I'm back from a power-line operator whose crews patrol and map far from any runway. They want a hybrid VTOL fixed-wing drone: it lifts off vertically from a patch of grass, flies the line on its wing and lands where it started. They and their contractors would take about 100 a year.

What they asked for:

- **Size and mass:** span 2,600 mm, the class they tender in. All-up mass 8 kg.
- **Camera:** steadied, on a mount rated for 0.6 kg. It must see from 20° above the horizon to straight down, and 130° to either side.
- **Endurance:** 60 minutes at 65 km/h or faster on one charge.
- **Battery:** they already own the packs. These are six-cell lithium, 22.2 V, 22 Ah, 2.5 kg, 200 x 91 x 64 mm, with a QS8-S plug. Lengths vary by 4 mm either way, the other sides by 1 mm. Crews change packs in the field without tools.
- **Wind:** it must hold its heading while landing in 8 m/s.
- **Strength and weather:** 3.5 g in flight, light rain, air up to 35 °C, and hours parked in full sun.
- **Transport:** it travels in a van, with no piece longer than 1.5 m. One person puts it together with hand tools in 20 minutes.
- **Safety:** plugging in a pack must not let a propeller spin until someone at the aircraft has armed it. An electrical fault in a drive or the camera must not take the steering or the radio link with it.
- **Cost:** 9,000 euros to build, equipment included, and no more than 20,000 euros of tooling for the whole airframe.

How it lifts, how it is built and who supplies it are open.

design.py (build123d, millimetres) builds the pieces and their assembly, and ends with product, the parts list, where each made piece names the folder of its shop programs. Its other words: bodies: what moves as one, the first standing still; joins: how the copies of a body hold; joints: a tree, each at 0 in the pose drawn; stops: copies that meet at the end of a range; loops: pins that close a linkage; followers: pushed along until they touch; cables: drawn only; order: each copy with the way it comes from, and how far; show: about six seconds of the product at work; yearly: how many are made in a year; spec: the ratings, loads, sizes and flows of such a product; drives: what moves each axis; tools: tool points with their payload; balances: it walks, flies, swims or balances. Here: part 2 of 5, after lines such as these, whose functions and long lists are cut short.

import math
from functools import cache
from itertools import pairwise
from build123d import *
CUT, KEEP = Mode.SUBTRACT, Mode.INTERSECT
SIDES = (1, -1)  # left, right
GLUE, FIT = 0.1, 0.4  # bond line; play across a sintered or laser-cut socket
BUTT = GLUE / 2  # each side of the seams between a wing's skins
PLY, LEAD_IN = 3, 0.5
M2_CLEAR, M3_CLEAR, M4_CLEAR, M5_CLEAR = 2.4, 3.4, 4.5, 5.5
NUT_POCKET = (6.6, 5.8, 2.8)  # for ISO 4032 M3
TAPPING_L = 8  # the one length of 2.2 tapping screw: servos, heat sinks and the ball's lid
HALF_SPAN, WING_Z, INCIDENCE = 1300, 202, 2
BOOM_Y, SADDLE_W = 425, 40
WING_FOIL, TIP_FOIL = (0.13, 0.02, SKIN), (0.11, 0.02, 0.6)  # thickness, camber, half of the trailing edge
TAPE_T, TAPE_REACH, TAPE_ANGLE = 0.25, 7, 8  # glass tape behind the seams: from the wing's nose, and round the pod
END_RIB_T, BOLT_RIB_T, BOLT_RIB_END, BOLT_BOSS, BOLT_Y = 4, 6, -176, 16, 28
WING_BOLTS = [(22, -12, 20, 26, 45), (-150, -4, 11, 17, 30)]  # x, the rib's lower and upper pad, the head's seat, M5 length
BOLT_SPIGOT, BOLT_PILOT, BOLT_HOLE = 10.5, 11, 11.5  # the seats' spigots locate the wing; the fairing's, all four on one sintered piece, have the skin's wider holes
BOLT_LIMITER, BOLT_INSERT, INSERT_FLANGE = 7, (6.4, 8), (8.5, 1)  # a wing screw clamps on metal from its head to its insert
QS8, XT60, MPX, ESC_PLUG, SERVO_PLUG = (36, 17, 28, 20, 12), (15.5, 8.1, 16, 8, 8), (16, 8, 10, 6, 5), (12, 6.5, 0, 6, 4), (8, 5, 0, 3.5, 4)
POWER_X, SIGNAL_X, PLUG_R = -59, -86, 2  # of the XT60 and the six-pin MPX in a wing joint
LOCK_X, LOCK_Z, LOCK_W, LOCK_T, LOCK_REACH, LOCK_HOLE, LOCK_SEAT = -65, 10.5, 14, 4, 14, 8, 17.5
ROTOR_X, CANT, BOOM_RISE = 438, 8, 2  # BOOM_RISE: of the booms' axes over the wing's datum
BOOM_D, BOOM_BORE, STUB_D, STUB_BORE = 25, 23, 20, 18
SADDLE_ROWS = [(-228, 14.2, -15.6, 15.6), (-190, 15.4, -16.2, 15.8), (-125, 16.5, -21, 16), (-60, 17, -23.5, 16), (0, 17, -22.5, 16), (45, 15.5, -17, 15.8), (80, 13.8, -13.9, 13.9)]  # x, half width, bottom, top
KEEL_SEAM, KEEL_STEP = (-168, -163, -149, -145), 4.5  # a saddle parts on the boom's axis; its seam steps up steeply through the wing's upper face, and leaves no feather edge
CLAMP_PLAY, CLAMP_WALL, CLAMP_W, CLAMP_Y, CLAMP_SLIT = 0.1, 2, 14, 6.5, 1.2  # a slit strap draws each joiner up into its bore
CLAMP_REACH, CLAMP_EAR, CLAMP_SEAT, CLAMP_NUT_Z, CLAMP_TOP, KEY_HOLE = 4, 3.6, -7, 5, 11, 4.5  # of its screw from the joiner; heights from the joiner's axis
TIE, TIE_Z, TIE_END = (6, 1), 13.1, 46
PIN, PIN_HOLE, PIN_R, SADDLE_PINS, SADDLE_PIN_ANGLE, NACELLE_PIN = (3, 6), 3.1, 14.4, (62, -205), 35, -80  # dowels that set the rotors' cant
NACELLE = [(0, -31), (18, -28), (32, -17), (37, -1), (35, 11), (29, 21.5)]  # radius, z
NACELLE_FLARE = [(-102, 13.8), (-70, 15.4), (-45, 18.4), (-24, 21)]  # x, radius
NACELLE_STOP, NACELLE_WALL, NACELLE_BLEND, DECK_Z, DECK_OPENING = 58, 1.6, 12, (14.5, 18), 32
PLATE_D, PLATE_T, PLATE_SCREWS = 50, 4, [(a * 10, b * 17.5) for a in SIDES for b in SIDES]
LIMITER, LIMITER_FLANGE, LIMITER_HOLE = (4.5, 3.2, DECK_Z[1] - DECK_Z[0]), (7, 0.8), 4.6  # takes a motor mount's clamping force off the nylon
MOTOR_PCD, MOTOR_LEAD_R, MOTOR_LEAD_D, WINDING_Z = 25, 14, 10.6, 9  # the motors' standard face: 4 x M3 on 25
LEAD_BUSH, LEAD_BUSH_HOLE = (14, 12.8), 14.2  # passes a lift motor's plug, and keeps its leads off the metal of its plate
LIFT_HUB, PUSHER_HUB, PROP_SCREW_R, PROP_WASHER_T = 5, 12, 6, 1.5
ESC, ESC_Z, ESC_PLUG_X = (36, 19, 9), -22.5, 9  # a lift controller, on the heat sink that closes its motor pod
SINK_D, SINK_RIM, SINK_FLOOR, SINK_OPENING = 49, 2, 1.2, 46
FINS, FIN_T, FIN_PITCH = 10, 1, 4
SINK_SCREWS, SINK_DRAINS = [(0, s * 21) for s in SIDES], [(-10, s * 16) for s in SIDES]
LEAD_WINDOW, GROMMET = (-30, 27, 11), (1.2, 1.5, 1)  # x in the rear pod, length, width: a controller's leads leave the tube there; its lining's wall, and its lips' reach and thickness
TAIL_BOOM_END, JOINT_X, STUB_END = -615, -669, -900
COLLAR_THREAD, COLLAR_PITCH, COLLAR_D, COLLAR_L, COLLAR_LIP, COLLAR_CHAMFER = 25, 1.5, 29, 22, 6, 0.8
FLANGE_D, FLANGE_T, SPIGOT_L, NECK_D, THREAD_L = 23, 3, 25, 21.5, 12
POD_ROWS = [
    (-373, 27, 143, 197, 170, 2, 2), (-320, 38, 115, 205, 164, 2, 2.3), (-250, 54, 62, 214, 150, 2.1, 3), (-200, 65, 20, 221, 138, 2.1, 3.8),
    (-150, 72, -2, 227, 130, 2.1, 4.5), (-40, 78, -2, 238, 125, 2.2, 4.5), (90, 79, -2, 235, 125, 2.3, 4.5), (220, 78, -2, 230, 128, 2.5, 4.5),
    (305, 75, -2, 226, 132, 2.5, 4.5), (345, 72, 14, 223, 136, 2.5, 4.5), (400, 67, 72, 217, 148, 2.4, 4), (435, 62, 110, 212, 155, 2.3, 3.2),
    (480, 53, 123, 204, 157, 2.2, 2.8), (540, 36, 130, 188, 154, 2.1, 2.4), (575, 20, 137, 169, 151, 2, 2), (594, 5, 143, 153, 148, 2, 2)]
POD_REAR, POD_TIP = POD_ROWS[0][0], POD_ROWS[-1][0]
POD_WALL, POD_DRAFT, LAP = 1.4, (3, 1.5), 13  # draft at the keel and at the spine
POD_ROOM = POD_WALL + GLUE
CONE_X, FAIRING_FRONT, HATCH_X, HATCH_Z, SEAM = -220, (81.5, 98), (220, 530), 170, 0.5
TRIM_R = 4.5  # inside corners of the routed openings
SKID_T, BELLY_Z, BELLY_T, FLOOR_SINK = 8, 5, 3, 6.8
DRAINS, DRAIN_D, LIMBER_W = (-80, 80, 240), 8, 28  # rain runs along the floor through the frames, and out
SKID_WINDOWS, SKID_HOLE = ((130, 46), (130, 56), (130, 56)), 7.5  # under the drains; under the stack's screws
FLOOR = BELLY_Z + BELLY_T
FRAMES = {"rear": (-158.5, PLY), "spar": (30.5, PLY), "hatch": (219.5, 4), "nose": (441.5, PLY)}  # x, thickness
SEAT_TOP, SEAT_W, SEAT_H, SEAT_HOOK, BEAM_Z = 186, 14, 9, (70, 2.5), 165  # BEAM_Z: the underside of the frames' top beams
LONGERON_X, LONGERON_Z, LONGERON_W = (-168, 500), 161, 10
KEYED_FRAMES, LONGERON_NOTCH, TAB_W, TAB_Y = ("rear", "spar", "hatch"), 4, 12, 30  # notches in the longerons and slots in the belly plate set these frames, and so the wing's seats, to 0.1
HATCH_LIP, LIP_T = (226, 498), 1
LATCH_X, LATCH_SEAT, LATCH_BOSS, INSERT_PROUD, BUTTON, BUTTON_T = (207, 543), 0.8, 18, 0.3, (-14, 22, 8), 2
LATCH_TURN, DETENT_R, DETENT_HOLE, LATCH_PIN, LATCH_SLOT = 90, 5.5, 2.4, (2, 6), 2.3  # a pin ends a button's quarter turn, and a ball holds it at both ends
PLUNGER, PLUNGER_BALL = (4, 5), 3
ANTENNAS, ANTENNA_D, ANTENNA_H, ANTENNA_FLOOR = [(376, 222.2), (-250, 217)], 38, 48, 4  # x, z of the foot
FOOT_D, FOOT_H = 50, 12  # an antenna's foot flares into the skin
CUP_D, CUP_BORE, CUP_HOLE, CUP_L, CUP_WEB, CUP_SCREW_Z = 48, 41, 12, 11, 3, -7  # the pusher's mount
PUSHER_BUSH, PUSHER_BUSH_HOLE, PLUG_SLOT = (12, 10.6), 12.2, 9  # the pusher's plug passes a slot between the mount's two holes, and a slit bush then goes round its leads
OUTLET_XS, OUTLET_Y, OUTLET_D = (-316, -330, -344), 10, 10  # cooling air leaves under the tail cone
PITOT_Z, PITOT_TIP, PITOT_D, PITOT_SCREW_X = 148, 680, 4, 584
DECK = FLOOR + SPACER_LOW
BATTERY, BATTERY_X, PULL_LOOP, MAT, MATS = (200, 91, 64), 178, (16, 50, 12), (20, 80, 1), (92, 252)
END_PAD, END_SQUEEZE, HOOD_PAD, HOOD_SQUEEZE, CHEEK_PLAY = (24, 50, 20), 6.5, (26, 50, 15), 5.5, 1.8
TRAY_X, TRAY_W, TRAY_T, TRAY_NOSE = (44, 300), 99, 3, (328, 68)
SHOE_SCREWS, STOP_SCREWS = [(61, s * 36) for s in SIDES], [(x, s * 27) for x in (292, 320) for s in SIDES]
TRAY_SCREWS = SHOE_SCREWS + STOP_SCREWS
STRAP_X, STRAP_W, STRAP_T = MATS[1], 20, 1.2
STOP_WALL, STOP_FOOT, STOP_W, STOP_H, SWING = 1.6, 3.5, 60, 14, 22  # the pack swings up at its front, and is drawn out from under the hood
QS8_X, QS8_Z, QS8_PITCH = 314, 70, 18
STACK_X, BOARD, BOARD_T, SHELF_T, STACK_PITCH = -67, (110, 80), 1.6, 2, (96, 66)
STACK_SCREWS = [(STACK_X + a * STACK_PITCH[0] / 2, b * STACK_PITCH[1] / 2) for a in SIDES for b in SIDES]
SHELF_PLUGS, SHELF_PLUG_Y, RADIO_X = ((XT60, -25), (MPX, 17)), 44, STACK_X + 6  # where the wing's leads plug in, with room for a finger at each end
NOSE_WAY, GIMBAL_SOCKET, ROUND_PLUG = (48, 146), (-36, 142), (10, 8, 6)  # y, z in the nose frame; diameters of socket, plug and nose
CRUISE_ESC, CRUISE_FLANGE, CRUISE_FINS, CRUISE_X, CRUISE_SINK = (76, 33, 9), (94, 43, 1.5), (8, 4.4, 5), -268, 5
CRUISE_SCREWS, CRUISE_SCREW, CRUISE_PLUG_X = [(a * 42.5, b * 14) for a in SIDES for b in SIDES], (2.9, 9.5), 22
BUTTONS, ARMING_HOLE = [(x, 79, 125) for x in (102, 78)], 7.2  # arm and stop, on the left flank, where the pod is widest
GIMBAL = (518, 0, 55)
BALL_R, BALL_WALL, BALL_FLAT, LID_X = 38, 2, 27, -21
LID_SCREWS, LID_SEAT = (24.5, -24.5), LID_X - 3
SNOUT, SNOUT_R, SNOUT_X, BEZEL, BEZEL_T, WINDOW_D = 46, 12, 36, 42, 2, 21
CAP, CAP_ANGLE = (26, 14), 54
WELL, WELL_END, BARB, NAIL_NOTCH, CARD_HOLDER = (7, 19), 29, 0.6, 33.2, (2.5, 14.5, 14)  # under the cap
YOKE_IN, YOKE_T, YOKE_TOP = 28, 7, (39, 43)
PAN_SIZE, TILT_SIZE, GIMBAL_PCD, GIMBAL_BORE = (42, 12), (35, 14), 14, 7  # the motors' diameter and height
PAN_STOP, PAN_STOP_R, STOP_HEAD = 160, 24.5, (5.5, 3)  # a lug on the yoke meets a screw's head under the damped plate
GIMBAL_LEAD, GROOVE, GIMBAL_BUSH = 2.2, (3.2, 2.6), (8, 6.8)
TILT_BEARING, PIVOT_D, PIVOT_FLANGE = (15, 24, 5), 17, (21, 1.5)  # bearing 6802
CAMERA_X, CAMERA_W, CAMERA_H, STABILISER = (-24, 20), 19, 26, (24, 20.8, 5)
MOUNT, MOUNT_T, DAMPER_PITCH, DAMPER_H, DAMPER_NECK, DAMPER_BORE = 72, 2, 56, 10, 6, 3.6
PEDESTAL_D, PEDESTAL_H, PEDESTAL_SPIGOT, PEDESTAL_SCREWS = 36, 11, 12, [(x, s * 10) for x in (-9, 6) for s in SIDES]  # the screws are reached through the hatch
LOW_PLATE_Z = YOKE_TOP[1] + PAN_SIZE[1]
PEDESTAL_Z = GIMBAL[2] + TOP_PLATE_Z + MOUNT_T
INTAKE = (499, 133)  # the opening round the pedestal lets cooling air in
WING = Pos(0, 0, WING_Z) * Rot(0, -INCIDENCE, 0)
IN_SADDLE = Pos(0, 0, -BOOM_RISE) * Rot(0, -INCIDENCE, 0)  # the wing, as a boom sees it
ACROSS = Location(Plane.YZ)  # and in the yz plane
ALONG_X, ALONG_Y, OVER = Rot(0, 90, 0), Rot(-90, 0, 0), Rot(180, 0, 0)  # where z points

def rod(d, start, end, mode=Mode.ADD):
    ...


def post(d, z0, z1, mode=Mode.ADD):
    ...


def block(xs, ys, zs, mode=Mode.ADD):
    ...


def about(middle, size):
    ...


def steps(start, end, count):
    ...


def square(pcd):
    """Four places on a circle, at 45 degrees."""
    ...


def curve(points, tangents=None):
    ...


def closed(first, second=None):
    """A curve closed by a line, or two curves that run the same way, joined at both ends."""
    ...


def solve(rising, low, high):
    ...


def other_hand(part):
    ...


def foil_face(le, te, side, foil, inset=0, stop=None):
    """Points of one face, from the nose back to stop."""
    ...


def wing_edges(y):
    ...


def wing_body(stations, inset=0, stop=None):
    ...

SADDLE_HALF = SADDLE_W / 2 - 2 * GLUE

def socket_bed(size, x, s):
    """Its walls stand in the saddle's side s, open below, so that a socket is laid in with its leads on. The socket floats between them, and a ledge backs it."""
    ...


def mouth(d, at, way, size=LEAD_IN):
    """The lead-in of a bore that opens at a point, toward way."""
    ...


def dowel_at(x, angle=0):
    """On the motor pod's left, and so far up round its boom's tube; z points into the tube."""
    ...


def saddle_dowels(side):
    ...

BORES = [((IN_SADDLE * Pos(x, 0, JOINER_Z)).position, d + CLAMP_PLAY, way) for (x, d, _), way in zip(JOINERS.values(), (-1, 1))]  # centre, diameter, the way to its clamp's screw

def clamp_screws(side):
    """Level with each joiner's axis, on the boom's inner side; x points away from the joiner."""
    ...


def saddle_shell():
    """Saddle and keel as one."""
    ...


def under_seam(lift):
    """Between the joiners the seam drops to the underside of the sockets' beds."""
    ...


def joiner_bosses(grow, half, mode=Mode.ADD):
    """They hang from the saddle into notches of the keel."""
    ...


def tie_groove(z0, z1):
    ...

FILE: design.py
@cache
def make_saddle(side):
    """The slice of the wing that carries a boom. It slides on to the joiners between the panels, and two screws clamp it to them with 600 N each,
    where the rotors and the tail bring 240 at most. It is open below until its keel is bonded on."""
    with BuildPart() as saddle:
        add(saddle_shell())
        socket_bed(XT60, POWER_X, -side)  # on the inner face only, so that a boom does not go home on the wrong side
        for s in SIDES:
            socket_bed(MPX, SIGNAL_X, s)
        extrude(under_seam(BUTT), 30, both=True, mode=CUT)
        joiner_bosses(0, SADDLE_HALF)
        for place, (_, d, _) in zip(clamp_screws(side), BORES):
            with Locations(place):
                axis = -d / 2 - CLAMP_REACH
                block((axis, CLAMP_EAR), about(0, CLAMP_W), (CLAMP_SEAT, CLAMP_TOP))
                block((axis, CLAMP_EAR + 1), about(0, CLAMP_W + CLAMP_SLIT), about(0, CLAMP_SLIT), CUT)
                for s in SIDES:
                    block((axis - d, CLAMP_EAR), (s * CLAMP_W / 2, s * (CLAMP_W / 2 + CLAMP_SLIT)), (-d, CLAMP_SLIT / 2), CUT)
                post(M3_CLEAR, CLAMP_SEAT, CLAMP_TOP - 1, CUT)
                block((-NUT_POCKET[0] / 2, CLAMP_EAR + 1), about(0, NUT_POCKET[1]), (CLAMP_NUT_Z, CLAMP_NUT_Z + NUT_POCKET[2]), CUT)
        for at, d, _ in BORES:
            rod(d, at + Vector(0, -30, 0), at + Vector(0, 30, 0), CUT)
            for s in SIDES:
                mouth(d, at + Vector(0, s * SADDLE_HALF, 0), (0, s, 0))
        tie_groove(BOOM_D / 2 - 0.5, TIE_Z + TIE[1] / 2 + GLUE)
        with Locations(IN_SADDLE):
            for s in SIDES:
                block(about(LOCK_X, LOCK_W + 1), (s * (SADDLE_W / 2 - LOCK_REACH - 1), s * 30), (LOCK_Z - 0.6, LOCK_Z + LOCK_T), CUT)
                with BuildSketch(Plane.YZ.offset(LOCK_X)) as ramp:  # leads the tongue in under the roof that it is screwed to
                    Polygon(*[(s * (SADDLE_HALF - y), LOCK_Z + LOCK_T + z) for y, z in ((3, 0), (-1, 1), (-1, -1), (3, -1))][::s], align=None)
                add(Pos(-LOCK_W / 2 - 0.5, 0, 0) * Solid.extrude(ramp.sketch.face(), (LOCK_W + 1, 0, 0)), mode=CUT)
                lock_y = s * (SADDLE_W / 2 - LOCK_HOLE)
                rod(M4_CLEAR, (LOCK_X, lock_y, LOCK_Z - 2.5), (LOCK_X, lock_y, 30), CUT)
                rod(8.2, (LOCK_X, lock_y, LOCK_SEAT), (LOCK_X, lock_y, 30), CUT)
        with Locations(*saddle_dowels(side)):
            post(PIN_HOLE, -4, PIN[1], CUT)
    return saddle.part


@cache
def make_keel(side):
    """The saddle's lower shell closes over tubes, ties, harness and sockets. Its two holes let a key reach the clamps' screws, and drain it."""
    with BuildPart() as keel:
        add(saddle_shell())
        extrude(under_seam(-BUTT), 30, both=True, mode=KEEP)
        joiner_bosses(GLUE, 30, CUT)
        block((KEEL_SEAM[0] - 1, KEEL_SEAM[-1] + 1), about(0, BOOM_D + FIT), (0, KEEL_STEP), CUT)
        tie_groove(-TIE_Z - TIE[1] / 2 - GLUE, -BOOM_BORE / 2 + 2)
        with Locations(*clamp_screws(side)):
            post(KEY_HOLE, -30, CLAMP_SEAT, CUT)
    return keel.part


@cache
def make_boom_tie():
    with BuildPart() as strip:
        block((SADDLE_ROWS[0][0], TIE_END), about(0, TIE[0]), about(0, TIE[1]))
    return strip.part


@cache
def make_boom_tube(end):
    """The front (1) or rear (-1) tube, as its motor pod sees it. The rear one runs on through its pod to the tail's coupling."""
    start, stop = sorted(end * x - ROTOR_X for x in TUBES["front" if end > 0 else "rear"])
    with BuildPart() as boom:
        rod(BOOM_D, (start, 0, 0), (stop, 0, 0))
        rod(BOOM_BORE, (start, 0, 0), (stop, 0, 0), CUT)
        with Locations(dowel_at(NACELLE_PIN), dowel_at(end * SADDLE_PINS[end < 0] - ROTOR_X, SADDLE_PIN_ANGLE)):
            post(PIN_HOLE, 0, PIN[1], CUT)
        if end < 0:
            extrude(lead_window(), BOOM_D, mode=CUT)
    return boom.part


def lead_window(grow=0):
    x, length, width = LEAD_WINDOW
    with BuildSketch(Plane.XZ) as window:
        with Locations((x, 0)):
            SlotOverall(length + 2 * grow, width + 2 * grow)
    return window.sketch


@cache
def make_boom_grommet():
    """Lines the rear tube's window, so that the leads touch no cut carbon; the controller's plug passes it."""
    wall, reach, lip = GROMMET
    ends = (LEAD_WINDOW[0] - 20, 0, 0), (LEAD_WINDOW[0] + 20, 0, 0)
    with BuildPart() as grommet:
        extrude(lead_window(reach), BOOM_D)
        rod(BOOM_D + 2 * lip, *ends, KEEP)
        rod(BOOM_BORE - 2 * lip, *ends, CUT)
        add(make_boom_tube(-1), mode=CUT)
        extrude(lead_window(-wall), BOOM_D, mode=CUT)
    return grommet.part


def bulb(inset, top):
    points = [(r * (1 - inset / 37), z * (1 - inset / 31) if z < 0 else z) for r, z in NACELLE]
    with BuildPart() as body:
        with BuildSketch(Plane.XZ):
            with BuildLine():
                Spline(points, tangents=((1, 0), (-0.7, 0.7)))
                Polyline(points[-1], (0, points[-1][1]), points[0])
            make_face()
        revolve(axis=Axis.Z)
        split(bisect_by=Plane.XY.offset(top), keep=Keep.BOTTOM)
    return Rot(0, 0, 90) * body.part


def flare(inset, start):
    points = [(x, r - inset) for x, r in NACELLE_FLARE]
    with BuildPart() as body:
        with BuildSketch():
            with BuildLine():
                Spline(points)
                Polyline(points[-1], (points[-1][0], 0), (points[0][0], 0), points[0])
            make_face()
        revolve(axis=Axis.X)
        block((start, 0), (-30, 30), (-30, DECK_Z[0] if inset else 30), KEEP)
    return body.part


@cache
def make_nacelle(sockets):
    """A motor pod. The tube runs right through the rear one, and carries the tail. The motor lifts off with its plate;
    the controller comes down with its heat sink, which also uncovers the plate's screws."""
    ways = [Rot(0, 0, 180 * k) for k in range(sockets)]
    with BuildPart() as room:
        add(bulb(NACELLE_WALL, DECK_Z[0]))
        split(bisect_by=Plane.XY.offset(ESC_Z + 2))
        post(SINK_OPENING, ESC_Z - 1, ESC_Z + 3)
        for x, y in SINK_SCREWS:
            block(about(x, 5.5), (y - math.copysign(2.8, y), 2 * y), (-40, ESC_Z + TAPPING_L), CUT)
    with BuildPart() as nacelle:
        add(bulb(0, 30))
        with Locations(*ways):
            add(flare(0, -200))
        fillet(nacelle.edges().filter_by(lambda edge: edge.is_closed and edge.geom_type == GeomType.BSPLINE), NACELLE_BLEND)
        add(room.part, mode=CUT)
        with Locations(*ways):
            add(flare(NACELLE_WALL + 0.4, 2 - NACELLE_STOP), mode=CUT)
            rod(BOOM_D + FIT, (-120, 0, 0), (GLUE - NACELLE_STOP + 5 * (sockets - 1), 0, 0), CUT)
            rod(BOOM_BORE - 1, (-120, 0, 0), (5 - NACELLE_STOP, 0, 0), CUT)
            mouth(BOOM_D + FIT, (NACELLE_FLARE[0][0], 0, 0), (-1, 0, 0), 0.3)
        with Locations(dowel_at(NACELLE_PIN)):
            post(PIN_HOLE, -4, PIN[1], CUT)
        post(PLATE_D + FIT, DECK_Z[1], 30, CUT)
        post(SINK_D + FIT, -40, ESC_Z, CUT)
        post(DECK_OPENING, 0, 30, CUT)
        rod(LEAD_BUSH[0], (0, MOTOR_LEAD_R, 0), (0, MOTOR_LEAD_R, 30), CUT)
        with Locations(*PLATE_SCREWS):
            post(LIMITER_HOLE, 0, 30, CUT)
            post(LIMITER_FLANGE[0] + FIT, -40, 0, CUT)
        with Locations(*SINK_SCREWS):
            post(1.7, -40, 0, CUT)
    return nacelle.part


SINK_DEPTH = ESC_Z - NACELLE[0][1]
SINK_R = ((SINK_D / 2) ** 2 + (SINK_DEPTH - SINK_RIM) ** 2) / (2 * (SINK_DEPTH - SINK_RIM))


@cache
def make_heat_sink():
    """The bottom of a motor pod, finned, in the rotor's wash. It sheds 0.2 W/K: the controller on its flat face rises 32 K in a steady hover."""
    with BuildPart() as sink:
        with BuildSketch(Plane.XZ):
            with BuildLine():
                RadiusArc((0, -SINK_DEPTH), (SINK_D / 2, -SINK_RIM), -SINK_R)
                Polyline((SINK_D / 2, -SINK_RIM), (SINK_D / 2, 0), (0, 0), (0, -SINK_DEPTH))
            make_face()
        revolve(axis=Axis.Z)
        with BuildSketch(Plane.XY.offset(-SINK_FLOOR)):
            Circle(SINK_D)
            with GridLocations(0, FIN_PITCH, 1, FINS):
                Rectangle(SINK_D + 2, FIN_T, mode=CUT)
        extrude(amount=-SINK_DEPTH, mode=CUT)
        with Locations(*SINK_SCREWS, *SINK_DRAINS):
            post(M2_CLEAR, -SINK_FLOOR, 0, CUT)
    return sink.part


@cache
def make_motor_plate():
    """Spreads the motor's load and heat over the pod's deck"""
    with BuildPart() as plate:
        with BuildSketch():
            Circle(PLATE_D / 2)
            Circle(4, mode=CUT)
            with Locations((0, MOTOR_LEAD_R)):
                Circle(LEAD_BUSH_HOLE / 2, mode=CUT)
            with Locations(*square(MOTOR_PCD)):
                Circle(M3_CLEAR / 2, mode=CUT)
            with Locations(*PLATE_SCREWS):
                Circle(1.5, mode=CUT)  # M3
        extrude(amount=PLATE_T)
    return plate.part


@cache
def make_propeller_washer():
    with BuildPart() as washer:
        with BuildSketch():
            Circle(11)
            Circle(2.1, mode=CUT)
            with Locations((PROP_SCREW_R, 0), (-PROP_SCREW_R, 0)):
                Circle(1.6, mode=CUT)
        extrude(amount=PROP_WASHER_T)
    return washer.part


# The tail coupling, as (radius, z) from the joint's face; z points aft
SOCKET_FRONT, SOCKET_BORE = JOINT_X - TAIL_BOOM_END, 18
SOCKET = [(COLLAR_THREAD / 2 - 1, 0), (COLLAR_THREAD / 2, -1), (COLLAR_THREAD / 2, 1.75 - THREAD_L), (NECK_D / 2, -THREAD_L), (NECK_D / 2, SOCKET_FRONT + 4.75),
          (BOOM_D / 2, SOCKET_FRONT + 3), (BOOM_D / 2, SOCKET_FRONT), (BOOM_BORE / 2 - 0.05, SOCKET_FRONT),
          (BOOM_BORE / 2 - 0.05, SOCKET_FRONT - SPIGOT_L + 0.5), (BOOM_BORE / 2 - 0.55, SOCKET_FRONT - SPIGOT_L)]
FERRULE = [(SOCKET_BORE / 2 - 0.53, -15), (SOCKET_BORE / 2 - 0.03, -14.5), (SOCKET_BORE / 2 - 0.03, 0), (FLANGE_D / 2, 0), (FLANGE_D / 2, FLANGE_T),
           (STUB_BORE / 2 - 0.05, FLANGE_T), (STUB_BORE / 2 - 0.05, FLANGE_T + SPIGOT_L - 0.5), (STUB_BORE / 2 - 0.55, FLANGE_T + SPIGOT_L)]
FERRULE_BORE, COLLAR_BORE, COLLAR_RELIEF = 14, STUB_D + 0.5, (COLLAR_THREAD + 0.4, 4)
COLLAR_FRONT = FLANGE_T + COLLAR_LIP - COLLAR_L
RING_CORD, RING_GROOVE, RING_Z = 1.5, (22.4, 2), FLANGE_T + COLLAR_LIP / 2  # an O-ring grips the stub, and keeps the collar from shaking loose
TAIL_PLUG_Z = (-28, -4)  # the backs of the servo lead's socket and plug, whose contacts are concentric and mate at any angle
SOCKET_LIP, LIP_BORE, TAIL_PLUG_FLANGE = (-18.5, -16.5), 13, (16, 1)  # the socket stops on a lip, ahead of the ferrule's bore, and the plug on its flange


def turned(outline, bore):
    with BuildPart() as piece:
        with BuildSketch(Plane.XZ):
            Polygon(*outline, (bore / 2, outline[-1][1]), (bore / 2, outline[0][1]), align=None)
        revolve(axis=Axis.Z)
        chamfer(piece.edges().filter_by(GeomType.CIRCLE).sort_by(SortBy.RADIUS)[:2], LEAD_IN)
    return piece.part


@cache
def make_stub_socket():
    with BuildPart() as socket:
        add(turned(SOCKET, SOCKET_BORE))  # M25 x 1.5 at its rear end
        post(SOCKET_BORE + 1, *SOCKET_LIP)
        post(LIP_BORE, *SOCKET_LIP, CUT)
    return socket.part


@cache
def make_stub_ferrule():
    return turned(FERRULE, FERRULE_BORE)


@cache
def make_collar():
    with BuildPart() as collar:
        post(COLLAR_D, COLLAR_FRONT, COLLAR_FRONT + COLLAR_L)  # knurled
        chamfer(collar.edges().filter_by(GeomType.CIRCLE), COLLAR_CHAMFER)
        post(COLLAR_BORE, 0, COLLAR_L, CUT)
        post(COLLAR_THREAD, COLLAR_FRONT, FLANGE_T, CUT)  # M25 x 1.5
        post(COLLAR_RELIEF[0], FLANGE_T - COLLAR_RELIEF[1], FLANGE_T, CUT)
        post(RING_GROOVE[0], *about(RING_Z, RING_GROOVE[1]), CUT)
    return collar.part


# ---------------------------------------------------------------- pod

def pod_row(x):
    """The row at x, on curves that pass through the given rows and never overshoot them."""
    rates = [[(v - u) / (b[0] - a[0]) for u, v in zip(a, b)] for a, b in zip(POD_ROWS, POD_ROWS[1:])]
    k = min(max(sum(row[0] <= x for row in POD_ROWS) - 1, 0), len(rates) - 1)
    slope = lambda i: [2 * p * q / (p + q) if p * q > 0 else 0 for p, q in zip(rates[max(i - 1, 0)], rates[min(i, len(rates) - 1)])]
    h = POD_ROWS[k + 1][0] - POD_ROWS[k][0]
    t = (x - POD_ROWS[k][0]) / h
    return [(1 + 2 * t) * (1 - t) ** 2 * a + t * (1 - t) ** 2 * h * p + t * t * (3 - 2 * t) * b + t * t * (t - 1) * h * q
            for a, b, p, q in zip(POD_ROWS[k], POD_ROWS[k + 1], slope(k), slope(k + 1))]


def pod_point(x, angle, inset=0, reach=0):
    """On the left side, from the keel (-90) to the spine (90). reach: half the thickness of a flat frame that must fit there."""
    if inset:
        here, nudge = pod_point(x, angle), math.copysign(0.01, -angle)
        out = ((pod_point(x, angle + nudge) - here) / nudge).cross(pod_point(x + 0.01, angle) - here).normalized()
        flat = Vector(0, out.Y * (abs(angle) < 90), out.Z)
        return here - flat * ((inset + reach * abs(out.X)) / flat.length ** 2)
    _, half, keel, top, widest, above, below = pod_row(x)
    c, s, n = math.cos(math.radians(angle)), math.sin(math.radians(angle)), above if angle > 0 else below
    r = (abs(c) ** n + abs(s) ** n) ** (-1 / n)
    y = half * r * c
    return Vector(x, y, widest + r * s * (top - widest if angle > 0 else widest - keel) - y * s * math.tan(math.radians(POD_DRAFT[angle > 0])))


def pod_half_width(x, z, inset=0):
    return pod_point(x, solve(lambda angle: pod_point(x, angle, inset).Z - z, -90, 90), inset).Y


def pod_side(x, inset=0, reach=0, hand=1, gap=0):
    points = [Vector(p.X, hand * max(p.Y, gap), p.Z) for p in (pod_point(x, angle, inset, reach) for angle in steps(-90, 90, 16))]
    keel, spine = (math.tan(math.radians(draft)) for draft in POD_DRAFT)
    return curve(points, [Vector(0, hand, keel) * abs(points[1].Y), Vector(0, -hand, spine) * abs(points[-2].Y)])


def pod_wire(x, inset=0, reach=0):
    return Wire([pod_side(x, inset, reach, hand) for hand in SIDES])


def pod_stations(start, end):
    """They run on past both ends, so that the surface is fair where it is cut."""
    pitch = 7 if start > 500 else 11
    start, end = start - 2 * pitch, min(end + 2 * pitch, max(end, POD_TIP - 14))
    return steps(start, end, round((end - start) / pitch))


def pod_loft(section, start, end):
    with BuildPart() as body:
        add(Solid.make_loft([section(x) for x in pod_stations(start, end)]))
        block((start, end if end < POD_TIP else end + 1), (-100, 100), (-10, 250), KEEP)
    return body.part


@cache
def pod_body(start, end, inset=0):
    return pod_loft(lambda x: pod_wire(x, inset), start, end)


def in_world(x, z):
    at = (WING * Pos(x, 0, z)).position
    return at.X, at.Z


@cache
def pod_openings():
    """What is routed out of each half, seen from the side: wing seat, hatch and air intake."""
    seat = [in_world(p.X, p.Z) for p in foil_face(*wing_edges(45), -1, WING_FOIL, -0.7)[2:]]
    with BuildSketch(Plane.XZ) as openings:
        with BuildLine():
            rear = (CONE_X - 20, seat[-1][1])
            Spline(seat)
            ThreePointArc(seat[0], (FAIRING_FRONT[0] - 1.3, WING_Z - 0.5), (FAIRING_FRONT[0], WING_Z + 3))
            Polyline((FAIRING_FRONT[0], WING_Z + 3), (FAIRING_FRONT[1], 240), (FAIRING_FRONT[1], 260), (rear[0], 260), rear, seat[-1])
        make_face()
        with Locations((HATCH_X[0], HATCH_Z)):
            RectangleRounded(340, 90, TRIM_R, align=Align.MIN)
        with Locations(INTAKE):
            RectangleRounded(60, 40, TRIM_R, align=(Align.MIN, Align.MAX))
    return openings.sketch


def latch_place(k):
    """On the spine, square to it; x points at the hatch."""
    x = LATCH_X[k]
    way = (pod_point(x + 0.5, 90) - pod_point(x - 0.5, 90)).normalized()
    return Location(Plane(pod_point(x, 90), x_dir=way * SIDES[k], z_dir=(-way.Z, 0, way.X)))


POD_HALF_X = (CONE_X + 2 * GLUE, HATCH_X[1] - 2 * GLUE)


@cache
def make_seam_tape(span, way):
    """Laps both halves, under the spine (1) or over the chin (-1)."""
    def face(x, inset):
        side = [pod_point(x, way * angle, inset) for angle in steps(90 - TAPE_ANGLE, 90, 2)]
        return curve([*side, *(Vector(p.X, -p.Y, p.Z) for p in side[-2::-1])])

    return pod_loft(lambda x: closed(face(x, POD_ROOM), face(x, POD_ROOM + TAPE_T)), *span)


DETENT, LATCH_STOP = Pos(DETENT_R, 0, LATCH_SEAT - INSERT_PROUD), Pos(-DETENT_R, 0, LATCH_SEAT + BUTTON_T - 0.2 - LATCH_PIN[1])
DETENT_SINK = math.sqrt(PLUNGER_BALL ** 2 - DETENT_HOLE ** 2) / 2  # of the ball's centre under the button


def latch_boss(k):
    with Locations(latch_place(k)):
        post(LATCH_BOSS, -7, LATCH_SEAT - INSERT_PROUD)
        post(4, LATCH_SEAT - 6.5, LATCH_SEAT, CUT)
        with Locations(DETENT):
            post(PLUNGER[0] + GLUE, -PLUNGER[1], 1, CUT)
        with Locations(LATCH_STOP):
            post(LATCH_PIN[0] + GLUE, 0, LATCH_PIN[1], CUT)


@cache
def make_pod_half():
    with BuildPart() as half:
        add(pod_loft(lambda x: closed(pod_side(x, gap=GLUE), pod_side(x, POD_WALL, gap=GLUE)), *POD_HALF_X))
        split(bisect_by=Plane.XY.offset(FLOOR + GLUE))
        extrude(pod_openings(), 100, both=True, mode=CUT)
        with Locations(latch_place(0)):
            post(LATCH_BOSS + 0.5, -6, 3, CUT)
    return half.part


def make_left_pod_half():
    with BuildPart() as half:
        add(make_pod_half())
        with Locations(*[Pos(at) * ALONG_Y for at in BUTTONS]):
            post(ARMING_HOLE, -5, 5, CUT)
    return half.part


def make_right_pod_half():
    return other_hand(make_pod_half())


def antenna_foot(k):
    x, z = ANTENNAS[k]
    with Locations((x, 0, z)):
        hanging = (Align.CENTER, Align.CENTER, Align.MAX)
        Cone(FOOT_D / 2, ANTENNA_D / 2, FOOT_H, align=hanging)
        with Locations((0, 0, -ANTENNA_FLOOR)):
            Cone(FOOT_D / 2 - 2, ANTENNA_D / 2, FOOT_H - ANTENNA_FLOOR, align=hanging, mode=CUT)
        post(10.3, -20, 1, CUT)


CUP_SEAT_R = CUP_D / 2 + LIMITER[2]
CUP_SCREWS = [Rot(0, 0, angle) * Pos(CUP_SEAT_R, 0, CUP_SCREW_Z) * ALONG_X for angle in (45, 135, 225, 315)]


@cache
def make_pusher_mount():
    """The motor is screwed to it on the bench; it stops on a shoulder in the tail cone, and four screws hold it from outside."""
    with BuildPart() as cup:
        post(CUP_D, -CUP_L, 0)
        chamfer(cup.edges().filter_by(GeomType.CIRCLE).sort_by(Axis.Z)[0], LEAD_IN)
        post(CUP_BORE, -CUP_L, -CUP_WEB, CUT)
        post(CUP_HOLE, -CUP_L, 0, CUT)
        with Locations((0, MOTOR_LEAD_R)):
            post(PUSHER_BUSH_HOLE, -CUP_L, 0, CUT)
        block(about(0, PLUG_SLOT), (0, MOTOR_LEAD_R), (-CUP_L, 0), CUT)
        with Locations(*square(MOTOR_PCD)):
            post(M3_CLEAR, -CUP_L, 0, CUT)
        with Locations(*CUP_SCREWS):
            post(3, -8, 0, CUT)  # M3
    return cup.part


def cruise_place():
    """The cruise controller's seat, sunk into the tail cone's keel; x points forward and down, z inward."""
    way = (pod_point(CRUISE_X + 40, -90) - pod_point(CRUISE_X - 40, -90)).normalized()
    return Location(Plane(pod_point(CRUISE_X, -90), x_dir=way, z_dir=(-way.Z, 0, way.X))) * Pos(0, 0, CRUISE_SINK)


@cache
def make_tail_cone():
    """The cruise controller's window also gives a hand the pusher's plug."""
    length, width, _ = CRUISE_FLANGE
    with BuildPart() as seat:
        with Locations(cruise_place()):
            block(about(0, length + 4), about(0, width + 4), (-CRUISE_SINK - 2, 2))
            with Locations(*CRUISE_SCREWS):
                post(7, 0, CRUISE_SCREW[1])
        add(pod_body(POD_REAR, CONE_X, POD_WALL / 2), mode=KEEP)
    with BuildPart() as lap:
        add(pod_body(CONE_X - 3, CONE_X + LAP, POD_ROOM + GLUE))
        block((CONE_X - 5, CONE_X + LAP + 1), (-90, 90), (FLOOR + 2, SEAT_TOP), KEEP)
    with BuildPart() as cone:
        add(pod_body(POD_REAR, CONE_X))
        add(lap.part)
        add(pod_body(POD_REAR + CUP_L + 2, CONE_X - 4, POD_WALL), mode=CUT)
        add(pod_body(CONE_X - 6, CONE_X + LAP + 2, POD_ROOM + GLUE + POD_WALL), mode=CUT)
        antenna_foot(1)
        with Locations(PUSHER):
            post(CUP_D + FIT, -CUP_L, 1, CUT)
            post(CUP_BORE + 1, -CUP_L - 4, 0, CUT)
            with Locations(*CUP_SCREWS):
                post(LIMITER_HOLE, -6, 1, CUT)
                post(LIMITER_FLANGE[0] + FIT, 0, 8, CUT)
        add(seat.part)
        with Locations(cruise_place()):
            add(Pos(0, 0, -15) * unit(length + 2 * FIT, width + 2 * FIT, 15, 4, 0), mode=CUT)
            add(Pos(0, 0, -1) * unit(CRUISE_ESC[0] + 1, CRUISE_ESC[1] + 1, 15, 2, 0), mode=CUT)
            with Locations(*CRUISE_SCREWS):
                post(0.8 * CRUISE_SCREW[0], 0, CRUISE_SCREW[1], CUT)
        for x in OUTLET_XS:
            for s in SIDES:
                rod(OUTLET_D, (x, s * OUTLET_Y, 100), (x, s * OUTLET_Y, 150), CUT)
    return cone.part


PITOT_SCREW = Pos(PITOT_SCREW_X, 0, PITOT_Z - PITOT_D / 2 - 5) * OVER  # the probe is changed by a set screw from below

@cache
def make_nose_cap():
    seam = HATCH_X[1]
    with BuildPart() as cap:
        add(pod_body(seam, POD_TIP))
        add(pod_body(seam - LAP, seam + 3, POD_ROOM + GLUE))
        add(pod_body(seam + 4, POD_TIP - 14, POD_WALL), mode=CUT)
        add(pod_body(seam - LAP - 2, seam + 6, POD_ROOM + GLUE + POD_WALL), mode=CUT)
        with Locations((GIMBAL[0], 0, PEDESTAL_Z)):
            post(PEDESTAL_D, 0, PEDESTAL_H)
            post(PEDESTAL_SPIGOT - 0.3, -MOUNT_T - 1, 0)  # centres the plate, and shields the cable from its edge
            post(PEDESTAL_SPIGOT - 3, -5, PEDESTAL_H + 1, CUT)
            with Locations(*PEDESTAL_SCREWS):
                post(M3_CLEAR, 0, PEDESTAL_H, CUT)
                post(7, PEDESTAL_H, 80, CUT)
        latch_boss(1)
        rod(PITOT_D + 0.3, (POD_TIP - 20, 0, PITOT_Z), (POD_TIP + 1, 0, PITOT_Z), CUT)
        with Locations(PITOT_SCREW):
            post(4, -4, 8, CUT)
            post(M3_CLEAR, -6, 0, CUT)
    return cap.part


@cache
def make_hatch():
    """Its lips stand on the longerons, behind the side seams, and turn the rain down the pod's walls."""
    start, end = HATCH_X[0] + SEAM, HATCH_X[1] - SEAM
    edge = [(x, pod_half_width(x, HATCH_Z, POD_WALL + FIT)) for x in steps(*HATCH_LIP, 12)]
    with BuildPart() as lip:
        with BuildSketch(Plane.XY.offset(LONGERON_Z + PLY)):
            add(Face(closed(curve(edge), curve([(x, y - LIP_T) for x, y in edge]))))
        extrude(amount=30, dir=(0, 0, 1))
        add(pod_body(start - 2, end + 2, FIT), mode=KEEP)
    with BuildPart() as hatch:
        add(pod_body(start, end))
        add(pod_body(start - 2, end + 2, POD_WALL), mode=CUT)
        with BuildSketch(Plane.XZ):
            with Locations((start, HATCH_Z + SEAM)):
                RectangleRounded(400, 90, TRIM_R, align=Align.MIN)
            with Locations((start - 5, HATCH_Z + SEAM + 10)):
                Rectangle(20, 70, align=Align.MIN)
        extrude(amount=100, both=True, mode=KEEP)
        add([lip.part, other_hand(lip.part)])
        antenna_foot(0)
        with Locations(*[latch_place(k) * Pos(18, 0, LATCH_SEAT) for k in (0, 1)]):  # the buttons ride up on these
            Cone(4.5, 2, 1.8, align=(Align.CENTER, Align.CENTER, Align.MAX))
    return hatch.part


@cache
def make_wing_fairing():
    start, end = CONE_X + SEAM, FAIRING_FRONT[1] + 2
    with BuildPart() as room:
        add(pod_body(start - 2, end + 2, POD_WALL))
        with Locations(*[WING * Pos(x, s * BOLT_Y, 0) for x, *_ in WING_BOLTS for s in SIDES]):
            post(13.5, -5, 60, CUT)
    with BuildPart() as fairing:
        add(pod_body(start, end))
        add(room.part, mode=CUT)
        with BuildSketch(Plane.XZ):
            Polygon(in_world(-240, 0), (FAIRING_FRONT[0] - SEAM, WING_Z + 3), (FAIRING_FRONT[1] - SEAM, 240), (FAIRING_FRONT[1] - SEAM, 260), (-240, 260), align=None)
        extrude(amount=100, both=True, mode=KEEP)
        add(WING * wing_body((-90, 0, 90), -0.4), mode=CUT)
        for x, _, pad, seat, _ in WING_BOLTS:
            with Locations(*[WING * Pos(x, s * BOLT_Y, 0) for s in SIDES]):
                post(BOLT_SPIGOT, pad, seat)
                post(BOLT_LIMITER + GLUE, 0, 60, CUT)
                post(10.2, seat, 60, CUT)
    return fairing.part


@cache
def make_wing_seat(k):
    """A beam with two M5 inserts. The pod hangs on its hook, which reaches under a frame's top"""
    x, pad = WING_BOLTS[k][:2]
    frame_x, thickness = FRAMES[("spar", "rear")[k]]
    face = frame_x - SIDES[k] * (thickness / 2 + GLUE)
    with BuildPart() as seat:
        block((face, face - SIDES[k] * SEAT_W), (-90, 90), (SEAT_TOP - SEAT_H, SEAT_TOP))
        add(pod_body(x - 25, x + 25, POD_ROOM), mode=KEEP)
        width, wall = SEAT_HOOK
        block((face, face - SIDES[k] * wall), about(0, width), (BEAM_Z - GLUE - wall, SEAT_TOP))
        block((face, face + SIDES[k] * (thickness + GLUE)), about(0, width), (BEAM_Z - GLUE - wall, BEAM_Z - GLUE))
        with Locations(*[WING * Pos(x, s * BOLT_Y, pad) for s in SIDES]):
            post(BOLT_SPIGOT, -12, 0)
            post(BOLT_INSERT[0], -BOLT_INSERT[1], 0, CUT)
            post(INSERT_FLANGE[0] + GLUE, -INSERT_FLANGE[1], 0, CUT)
            post(M5_CLEAR, -25, 0, CUT)
    return seat.part


@cache
def make_latch_block():
    x, thickness = FRAMES["hatch"]
    top = pod_point(LATCH_X[0], 90).Z
    with BuildPart() as seat:
        block((LATCH_X[0] - 11, x - thickness / 2 - GLUE), (-12, 12), (top - 8, top + 5))
        add(pod_body(x - 40, x + 10, POD_ROOM), mode=KEEP)
        latch_boss(0)
    return seat.part


@cache
def make_turn_button():
    """The ball and the friction washer hold it against 4 N at its tip."""
    back, front, width = BUTTON
    short = math.degrees((LATCH_SLOT - LATCH_PIN[0]) / 2 / DETENT_R)
    with BuildPart() as button:
        with BuildSketch():
            with Locations(((back + front) / 2, 0)):
                SlotOverall(front - back, width)
            Circle(LATCH_BOSS / 2)
            Circle(1.6, mode=CUT)
            with PolarLocations(DETENT_R, 2, -LATCH_TURN, 2 * LATCH_TURN):
                Circle(DETENT_HOLE / 2, mode=CUT)
            with BuildLine(mode=Mode.PRIVATE) as slot:
                CenterArc((0, 0), DETENT_R, 180 - LATCH_TURN + short, LATCH_TURN - 2 * short)
            SlotArc(slot.edge(), LATCH_SLOT, mode=CUT)
        extrude(amount=BUTTON_T)
    return button.part


@cache
def make_frame(name):
    """Lying flat: X is the aircraft's y, Y its z."""
    x, thickness = FRAMES[name]
    top = {"hatch": round(pod_point(x, 90).Z - POD_ROOM - 0.5), "nose": LONGERON_Z - GLUE}.get(name, SEAT_TOP)
    with BuildPart() as frame:
        with BuildSketch():
            add(Face(ACROSS.inverse() * Pos(-x, 0, 0) * pod_wire(x, POD_ROOM, thickness / 2)))
            with Locations((0, FLOOR + GLUE)):
                Rectangle(200, top - FLOOR - GLUE, align=(Align.CENTER, Align.MIN), mode=KEEP)
            windows = {"rear": [(92, 60, BEAM_Z - 30), (96, 62, 62)], "spar": [(118, 68, BEAM_Z - 34), (112, 46, 62)], "hatch": [(104, 168, DECK + 84), (56, 18, 206)], "nose": [(20, 20, 139)]}
            for width, height, z in windows[name]:
                with Locations((0, z)):
                    RectangleRounded(width, height, 2 if height > 100 else 8, mode=CUT)
            if name in KEYED_FRAMES:
                for s in SIDES:
                    with Locations((s * (notch_y(x) - GLUE + 20), LONGERON_Z + PLY / 2)):
                        Rectangle(40, PLY + FIT, mode=CUT)
                    with Locations((s * TAB_Y, BELLY_Z + FIT)):
                        Rectangle(TAB_W, BELLY_T + 1, align=(Align.CENTER, Align.MIN))
            if name == "hatch":
                with Locations((64, 146), (-64, 146)):
                    Circle(5.5, mode=CUT)
            if name == "nose":  # notched over the chin's tape
                with Locations(NOSE_WAY, GIMBAL_SOCKET):
                    Circle(ROUND_PLUG[0] / 2 + GLUE, mode=CUT)
                with Locations((0, pod_point(x, -90).Z)):
                    RectangleRounded(LIMBER_W, 12, 3, mode=CUT)
            else:  # the front two are open to their windows: the main socket is passed forward, and its leads drop in before the tray
                with Locations((0, FLOOR)):
                    RectangleRounded(LIMBER_W, 12 if name == "rear" else 80, 3, mode=CUT)
        extrude(amount=thickness / 2, both=True)
    return frame.part


def longeron_y(x):
    return min(pod_half_width(x, z, POD_ROOM) for z in (LONGERON_Z, LONGERON_Z + PLY))


def notch_y(x):
    """Where a longeron's notch meets a frame's."""
    return longeron_y(x) - LONGERON_W + LONGERON_NOTCH


@cache
def make_longeron():
    edge = [(x, longeron_y(x)) for x in steps(*LONGERON_X, 22)]
    with BuildPart() as longeron:
        with BuildSketch():
            add(Face(closed(curve(edge), curve([(x, y - LONGERON_W) for x, y in edge]))))
            for x, thickness in map(FRAMES.get, KEYED_FRAMES):
                with Locations((x, notch_y(x))):
                    Rectangle(thickness + 2 * GLUE, LONGERON_W, align=(Align.CENTER, Align.MAX), mode=CUT)
        extrude(amount=PLY / 2, both=True)
    return longeron.part


@cache
def sole():
    """The pod's outline where it meets the belly plate."""
    rear, front = (solve(lambda x: s * (pod_point(x, -90).Z - FLOOR), *span) for s, span in ((-1, (-250, -150)), (1, (305, 400))))
    ends = (1.5, 4, 8, 14, 24, 40)
    side = [(x, pod_half_width(x, FLOOR)) for x in (*(rear + e for e in ends), *steps(rear + 75, front - 75, 4), *(front - e for e in ends[::-1]))]
    points = [(rear - 1, 0), *side, (front + 1, 0)]
    with BuildSketch() as outline:
        with BuildLine():
            for k in range(0, len(points) - 2, 2):
                ThreePointArc(points[k:k + 3])
            mirror(about=Plane.XZ)
        make_face()
    return outline.sketch


@cache
def make_belly_plate():
    with BuildPart() as plate:
        extrude(sole(), BELLY_T, dir=(0, 0, 1))
        with Locations(*[Pos(*at) * Rot(180, 0, 0) for at in TRAY_SCREWS + STACK_SCREWS]):
            CounterSinkHole(M3_CLEAR / 2, FLOOR_SINK / 2, counter_sink_angle=90)
        with Locations(*[(x, 0) for x in DRAINS]):
            post(DRAIN_D, 0, BELLY_T, CUT)
        for x, thickness in map(FRAMES.get, KEYED_FRAMES):
            for s in SIDES:
                block(about(x, thickness + 2 * GLUE), about(s * TAB_Y, TAB_W + FIT), (0, BELLY_T), CUT)
    return plate.part


@cache
def make_skid():
    with BuildPart() as skid:
        extrude(sole(), SKID_T, dir=(0, 0, 1))
        with BuildSketch():
            for x, window in zip(DRAINS, SKID_WINDOWS):
                with Locations((x, 0)):
                    RectangleRounded(*window, 20)
            with Locations(*STACK_SCREWS):
                Circle(SKID_HOLE / 2)
        extrude(amount=SKID_T, mode=CUT)
    return skid.part


# ---------------------------------------------------------------- equipment

@cache
def make_battery_tray():
    """It is laid over the main leads, which rise through the notch in its nose."""
    with BuildPart() as tray:
        with BuildSketch() as outline:
            with Locations((sum(TRAY_X) / 2, 0)):
                RectangleRounded(TRAY_X[1] - TRAY_X[0], TRAY_W, 8)
            with Locations((TRAY_NOSE[0], 0)):
                RectangleRounded(50, TRAY_NOSE[1], 4, align=(Align.MAX, Align.CENTER))
                RectangleRounded(2 * (TRAY_NOSE[0] - QS8_X + 12), LEAD_GAP, 4, mode=CUT)
            fillet(outline.vertices().filter_by(lambda at: abs(at.X - TRAY_X[1]) < GLUE and abs(abs(at.Y) - TRAY_NOSE[1] / 2) < GLUE), 2)
            with Locations(*[(STRAP_X, s * (BATTERY[1] / 2 + 5)) for s in SIDES]):
                RectangleRounded(STRAP_W + 6, 10.4, 2, mode=CUT)
            for x, length, width in ((166, 116, 68), (60, 18, 40), (278, 24, 36)):
                with Locations((x, 0)):
                    RectangleRounded(length, width, 8, mode=CUT)
            with Locations(*TRAY_SCREWS):
                Circle(M3_CLEAR / 2, mode=CUT)
        extrude(amount=TRAY_T)
    return tray.part


BATTERY_ENDS, LEAD_GAP, CHEEK_Y = about(BATTERY_X, BATTERY[0]), QS8_PITCH + 8, BATTERY[1] / 2 + CHEEK_PLAY
SHOE_FACE = BATTERY_ENDS[0] + END_SQUEEZE - END_PAD[2]
# The pads' backs, from the tray's top. The hood is raked, and its pad bears on the pack's upper rear edge
END_PAD_PLACE = Pos(SHOE_FACE, 0, STOP_FOOT + 1 + END_PAD[0] / 2) * ALONG_X
HOOD_PLACE = Pos(BATTERY_ENDS[0], 0, MAT[2] + BATTERY[2]) * Rot(0, -SWING, 0) * Pos(3, 0, HOOD_PAD[2] - HOOD_SQUEEZE)


def stop_foot(xs, cheeks, screws):
    """It lies on the tray, under its screws; its cheeks lead the pack in."""
    block(xs, about(0, 2 * CHEEK_Y + 4), (0, STOP_FOOT))
    for s in SIDES:
        cheek = [(cheeks[0], s * (CHEEK_Y + y), z) for y, z in ((0, 0), (2, 0), (2, STOP_H), (1.1, STOP_H), (0, STOP_H - 5))]
        add(Solid.extrude(Face(Wire.make_polygon(cheek)), (cheeks[1] - cheeks[0], 0, 0)))
    with Locations(*screws):
        post(M3_CLEAR, 0, STOP_FOOT, CUT)


@cache
def make_battery_shoe():
    """Its pads press the pack against the stop, and hold its rear end down: no strap lies under the deck."""
    hood = lambda x, z: tuple((HOOD_PLACE * Pos(x, 0, z)).position)[::2]
    tip, over = (hood(HOOD_PAD[0] / 2 + 1, z) for z in (0, STOP_WALL))
    under = lambda x, at: (x, at[1] - (at[0] - x) * math.tan(math.radians(SWING)))
    back = SHOE_FACE - STOP_WALL
    with BuildPart() as shoe:
        with BuildSketch(Plane.XZ):
            Polygon((TRAY_X[0], 0), (SHOE_FACE, 0), under(SHOE_FACE, tip), tip, over, (SHOE_FACE - 8, tip[1] - 2), (TRAY_X[0], STOP_FOOT), align=None)
        extrude(amount=STOP_W / 2, both=True)
        with BuildSketch(Plane.XZ):
            Polygon((TRAY_X[0], 0), (back, 0), under(back, over), over, (over[0], 100), (TRAY_X[0], 100), align=None)
        extrude(amount=STOP_W / 2 - STOP_WALL, both=True, mode=CUT)
        block((back, SHOE_FACE), about(0, STOP_W - 16), (END_PAD[0] + 8, BATTERY[2] - 2), CUT)
        stop_foot((SHOE_FACE - 11, SHOE_FACE + 3), (SHOE_FACE - 11, BATTERY_ENDS[0] + 16), SHOE_SCREWS)
    return shoe.part


@cache
def make_battery_stop():
    """Raked, so that the pack swings down behind it. Its tower holds the main socket high over the floor, and is open at the front for its leads;
    it stands between four screws, and a pull of 60 N on the plug gives it 4 MPa."""
    face, rake = BATTERY_ENDS[1] - FIT, STOP_H * math.tan(math.radians(SWING))
    width, thickness, length = (size + 2 * GLUE for size in QS8[:3])
    (back, front), seat, toe = about(QS8_X, thickness + 2 * STOP_WALL), QS8_Z - QS8[2] - DECK - TRAY_T, TRAY_NOSE[0] - 2
    with BuildPart() as stop:
        with BuildSketch(Plane.XZ):
            Polygon((face + 3, 0), (front, 0), (front, seat + length - 6), (back, seat + length - 6), (face + rake + 1, STOP_H), align=None)
        extrude(amount=width / 2 + STOP_WALL, both=True)
        block((face, back), about(0, width), (0, 60), CUT)
        block(about(QS8_X, thickness), about(0, width), (seat, 60), CUT)
        block(about(QS8_X, thickness), about(0, width), (0, seat - 2), CUT)
        with BuildSketch(Plane.XZ):
            Polygon((face, 0), (face + 4, 0), (face + rake + STOP_WALL, STOP_H), (face + rake, STOP_H), align=None)
        extrude(amount=STOP_W / 2, both=True)
        for s in SIDES:
            block((face + 2, toe), (s * width / 2, s * (TRAY_NOSE[1] / 2 - 1)), (0, STOP_FOOT))
        stop_foot((face + 2, face + 9), (face - 16, face + 9), STOP_SCREWS)
        block((back + STOP_WALL, toe), about(0, LEAD_GAP), (0, 60), CUT)
    return stop.part


@cache
def make_shelf(top=True):
    """The top one's ears hold the wing's disconnects; their leads rise outside the autopilot's shelf, which has none."""
    ears = [(size, x, s * SHELF_PLUG_Y) for size, x in SHELF_PLUGS for s in SIDES if top]
    with BuildPart() as shelf:
        with BuildSketch() as outline:
            RectangleRounded(*BOARD, 6)
            if top:
                with Locations(*[(x, 0) for _, x in SHELF_PLUGS]):
                    RectangleRounded(24, 2 * SHELF_PLUG_Y + 16, 4)
                fillet(outline.vertices().filter_by(lambda at: abs(abs(at.Y) - BOARD[1] / 2) < GLUE and abs(at.X) < STACK_PITCH[0] / 2), PLUG_R)
            with GridLocations(*STACK_PITCH, 2, 2):
                Circle(M3_CLEAR / 2, mode=CUT)
            with Locations((BOARD[0] / 2 - 6.5, 0)):
                SlotOverall(36, 7, rotation=90, mode=CUT)
            with GridLocations(32, 0, 2, 1):
                RectangleRounded(22, 44, 5, mode=CUT)
            for size, *at in ears:
                with Locations(tuple(at)):
                    RectangleRounded(size[0] + 2 * GLUE, size[1] + 2 * GLUE, PLUG_R, mode=CUT)
        extrude(amount=SHELF_T)
    return shelf.part


def make_autopilot_shelf():
    return make_shelf(False)


@cache
def make_power_board():
    with BuildPart() as board:
        with BuildSketch():
            Rectangle(*BOARD)
            with GridLocations(*STACK_PITCH, 2, 2):
                Circle(1.6, mode=CUT)
        extrude(amount=BOARD_T)
    return board.part


# ---------------------------------------------------------------- gimbal

TILT_ROTOR_Y = YOKE_IN - TILT_SIZE[1]
CAP_PLACE = Rot(0, 90 - CAP_ANGLE, 0)
CAMERA_SCREWS = (7, -7)
PIVOT_SCREW = Pos(0, -YOKE_IN - YOKE_T / 2, -PIVOT_D / 2 - 8) * OVER  # a set screw holds the pivot where the bearing wants it


def ball_body(inset=0, seam=0):
    with BuildPart() as body:
        Sphere(BALL_R - inset, rotation=(90, 0, seam))
        block((-50, 50), about(0, 2 * (BALL_FLAT - inset)), (-50, 50), KEEP)
    return body.part


def cap_patch(outer, inner, play=0):
    with BuildPart() as patch:
        with BuildSketch(Plane.XY.offset(25)):
            SlotOverall(CAP[0] + 2 * play, CAP[1] + 2 * play, rotation=90)
        extrude(amount=20)
        Sphere(outer, rotation=(90, 0, 0), mode=KEEP)
        Sphere(inner, rotation=(90, 0, 0), mode=CUT)
    return patch.part


@cache
def make_ball_shell():
    _, race, width = TILT_BEARING
    with BuildPart() as room:
        add(ball_body(BALL_WALL, 180))
        with BuildSketch(Plane.YZ):
            RectangleRounded(SNOUT - 8, SNOUT - 8, SNOUT_R - 4)
        extrude(amount=BALL_R + 1)
        rod(TILT_SIZE[0] + 4.5, (0, TILT_ROTOR_Y - 2.5, 0), (0, 40, 0), CUT)
        rod(race + 5, (0, width + 1.5 - BALL_FLAT, 0), (0, -40, 0), CUT)
        for z in LID_SCREWS:
            block((LID_X - 1, LID_X + 7), (-3, 3), (z - math.copysign(3, z), 2 * z), CUT)
        with Locations(CAP_PLACE):
            block(about(0, WELL[0] + 3), about(0, WELL[1] + 3), (WELL_END, 40), CUT)
            block(about(0, WELL[0] + 3), (-CAP[0] / 2 - 5, -WELL[1] / 2 - 1), (WELL_END + 1, 40), CUT)
    with BuildPart() as shell:
        add(ball_body(0, 180))
        with BuildSketch(Plane.YZ):
            RectangleRounded(SNOUT, SNOUT, SNOUT_R)
        extrude(amount=SNOUT_X)
        add(room.part, mode=CUT)
        split(bisect_by=Plane.YZ.offset(LID_X))
        with BuildSketch(Plane.YZ.offset(SNOUT_X)):
            RectangleRounded(BEZEL + FIT, BEZEL + FIT, SNOUT_R - 2)
        extrude(amount=-BEZEL_T - GLUE, mode=CUT)
        rod(TILT_SIZE[0] + 1.5, (0, TILT_ROTOR_Y, 0), (0, 40, 0), CUT)
        rod(race, (0, width - BALL_FLAT, 0), (0, -40, 0), CUT)
        rod(race - 3, (0, 0, 0), (0, -40, 0), CUT)
        with Locations(Rot(-90, 0, 0)):
            post(GIMBAL_BORE, 0, 40, CUT)
            with Locations(*square(GIMBAL_PCD)):
                post(M2_CLEAR, 0, 40, CUT)
        block(about(0, GROOVE[0]), (0, TILT_ROTOR_Y), (-CAMERA_H / 2 - 1, 0), CUT)  # the lead turns down beside the camera
        with Locations(CAP_PLACE):
            add(cap_patch(BALL_R + 1, BALL_R - 0.8, FIT), mode=CUT)
            block(about(0, WELL[0]), about(0, WELL[1]), (WELL_END, 40), CUT)
            block(about(0, WELL[0]), (-CAP[0] / 2 - 6, 2 - CAP[0] / 2), (NAIL_NOTCH, 40), CUT)
        for z in LID_SCREWS:
            rod(1.7, (LID_X, 0, z), (LID_X + 6, 0, z), CUT)
    return shell.part


@cache
def make_ball_lid():
    with BuildPart() as lip:
        add(ball_body(BALL_WALL + GLUE))
        block((LID_X - 3, LID_X + 2.5), (-12, 12), (-50, 50), KEEP)
        block((LID_X, 0), (-3.5, 3.5), (-50, 50), CUT)
        add(ball_body(BALL_WALL + 1.6), mode=CUT)
        rod(2 * math.sqrt((BALL_R - BALL_WALL - GLUE) ** 2 - LID_X ** 2), (-40, 0, 0), (0, 0, 0), KEEP)
    with BuildPart() as room:
        add(ball_body(BALL_WALL))
        block((-50, CAMERA_X[0]), (-6, 6), (-12, 12), CUT)
        for z in LID_SCREWS:
            block((-50, 0), (-12, 12), (z - math.copysign(3.5, z), 2 * z), CUT)
    with BuildPart() as lid:
        add(ball_body())
        add(room.part, mode=CUT)
        split(bisect_by=Plane.YZ.offset(LID_X), keep=Keep.BOTTOM)
        add(lip.part)
        for z in CAMERA_SCREWS:
            rod(M2_CLEAR, (-50, 0, z), (-20, 0, z), CUT)
            rod(4.6, (-50, 0, z), (CAMERA_X[0] - 7, 0, z), CUT)
        for z in LID_SCREWS:
            rod(2.5, (-50, 0, z), (LID_X, 0, z), CUT)
            rod(4.8, (-50, 0, z), (LID_SEAT, 0, z), CUT)
    return lid.part


@cache
def make_card_cap():
    """Its two legs catch under the card's well; their barbs slope both ways, so that a fingernail in the shell's notch lifts it. It hangs on a cord."""
    out = WELL[1] / 2 - GLUE
    with BuildPart() as cap:
        add(cap_patch(BALL_R + 0.4, BALL_R - 0.8))
        with BuildSketch(Plane.YZ):
            Polygon((out - 1, 36.6), (out - 1, WELL_END - 2.4), (out - 0.2, WELL_END - 2.4), (out + GLUE + BARB, WELL_END - BARB), (out, WELL_END + GLUE), (out, 36.6), align=None)
            mirror(about=Plane.YZ)
        extrude(amount=2, both=True)
    return cap.part


@cache
def make_bezel():
    with BuildPart() as bezel:
        with BuildSketch():
            RectangleRounded(BEZEL, BEZEL, SNOUT_R - 2)
            Circle(WINDOW_D / 2 + GLUE, mode=CUT)
        extrude(amount=BEZEL_T)
    return bezel.part


@cache
def make_window():
    with BuildPart() as window:
        post(WINDOW_D, 0, BEZEL_T)
    return window.part


@cache
def make_yoke():
    outside = YOKE_IN + YOKE_T
    with BuildPart() as yoke:
        with BuildSketch(Plane.XZ):
            Circle(18)
            Polygon((18, 0), (6, 24), (16, YOKE_TOP[1]), (-22, YOKE_TOP[1]), (-33, 26), (-15, -10), align=None)
        extrude(amount=outside, both=True)
        with BuildSketch(Plane.YZ):
            with Locations((0, YOKE_TOP[1])):
                RectangleRounded(2 * outside, 100, 19, align=(Align.CENTER, Align.MAX))
            with Locations((0, YOKE_TOP[0])):
                RectangleRounded(2 * YOKE_IN, 120, 15, align=(Align.CENTER, Align.MAX), mode=CUT)
        extrude(amount=50, both=True, mode=KEEP)
        with BuildSketch(Plane.YZ):  # the lead's groove, from the tilt motor to the pan motor
            with Locations((-2, YOKE_TOP[0] + GROOVE[1])):
                RectangleRounded(YOKE_IN + 6.5, 56, 17, align=(Align.MIN, Align.MAX))
                Rectangle(17, 20, align=(Align.MIN, Align.MAX))
            with Locations((0, YOKE_TOP[0])):
                Rectangle(GIMBAL_BORE, 10, align=Align.MIN)
        extrude(amount=GROOVE[0] / 2, both=True, mode=CUT)
        post(5.5, 30, 50, CUT)
        lug = 2 * PAN_STOP_R * math.sin(math.radians(PAN_STOP)) - STOP_HEAD[0]
        block((-PAN_STOP_R - 2, -PAN_SIZE[0] / 2 - 0.8), about(0, lug), (YOKE_TOP[0], LOW_PLATE_Z - 0.8))
        with Locations(*square(GIMBAL_PCD)):
            post(M2_CLEAR, 30, 50, CUT)
            post(4.4, 30, YOKE_TOP[0] + 1.7, CUT)
        with Locations(Rot(-90, 0, 0)):
            with Locations(*square(GIMBAL_PCD)):
                post(M2_CLEAR, 0, 50, CUT)
                post(4.4, YOKE_IN + 4.5, 50, CUT)
            post(PIVOT_D + 0.3, -50, 0, CUT)
            post(PIVOT_FLANGE[0] + 0.6, -50, PIVOT_FLANGE[1] - outside, CUT)
        with Locations(PIVOT_SCREW):
            post(4, -4, 8, CUT)
            post(M3_CLEAR, -9, 0, CUT)
    return yoke.part


PIVOT_BORE, PIVOT_FLOOR, PIVOT_SHOULDER = 10, 4, YOKE_IN + YOKE_T - BALL_FLAT
PIVOT = [(PIVOT_FLANGE[0] / 2, 0), (PIVOT_FLANGE[0] / 2, PIVOT_FLANGE[1]), (PIVOT_D / 2, PIVOT_FLANGE[1]), (PIVOT_D / 2, PIVOT_SHOULDER), (TILT_BEARING[0] / 2, PIVOT_SHOULDER),
         (TILT_BEARING[0] / 2, PIVOT_SHOULDER + TILT_BEARING[2] - 0.4), (TILT_BEARING[0] / 2 - 0.4, PIVOT_SHOULDER + TILT_BEARING[2])]
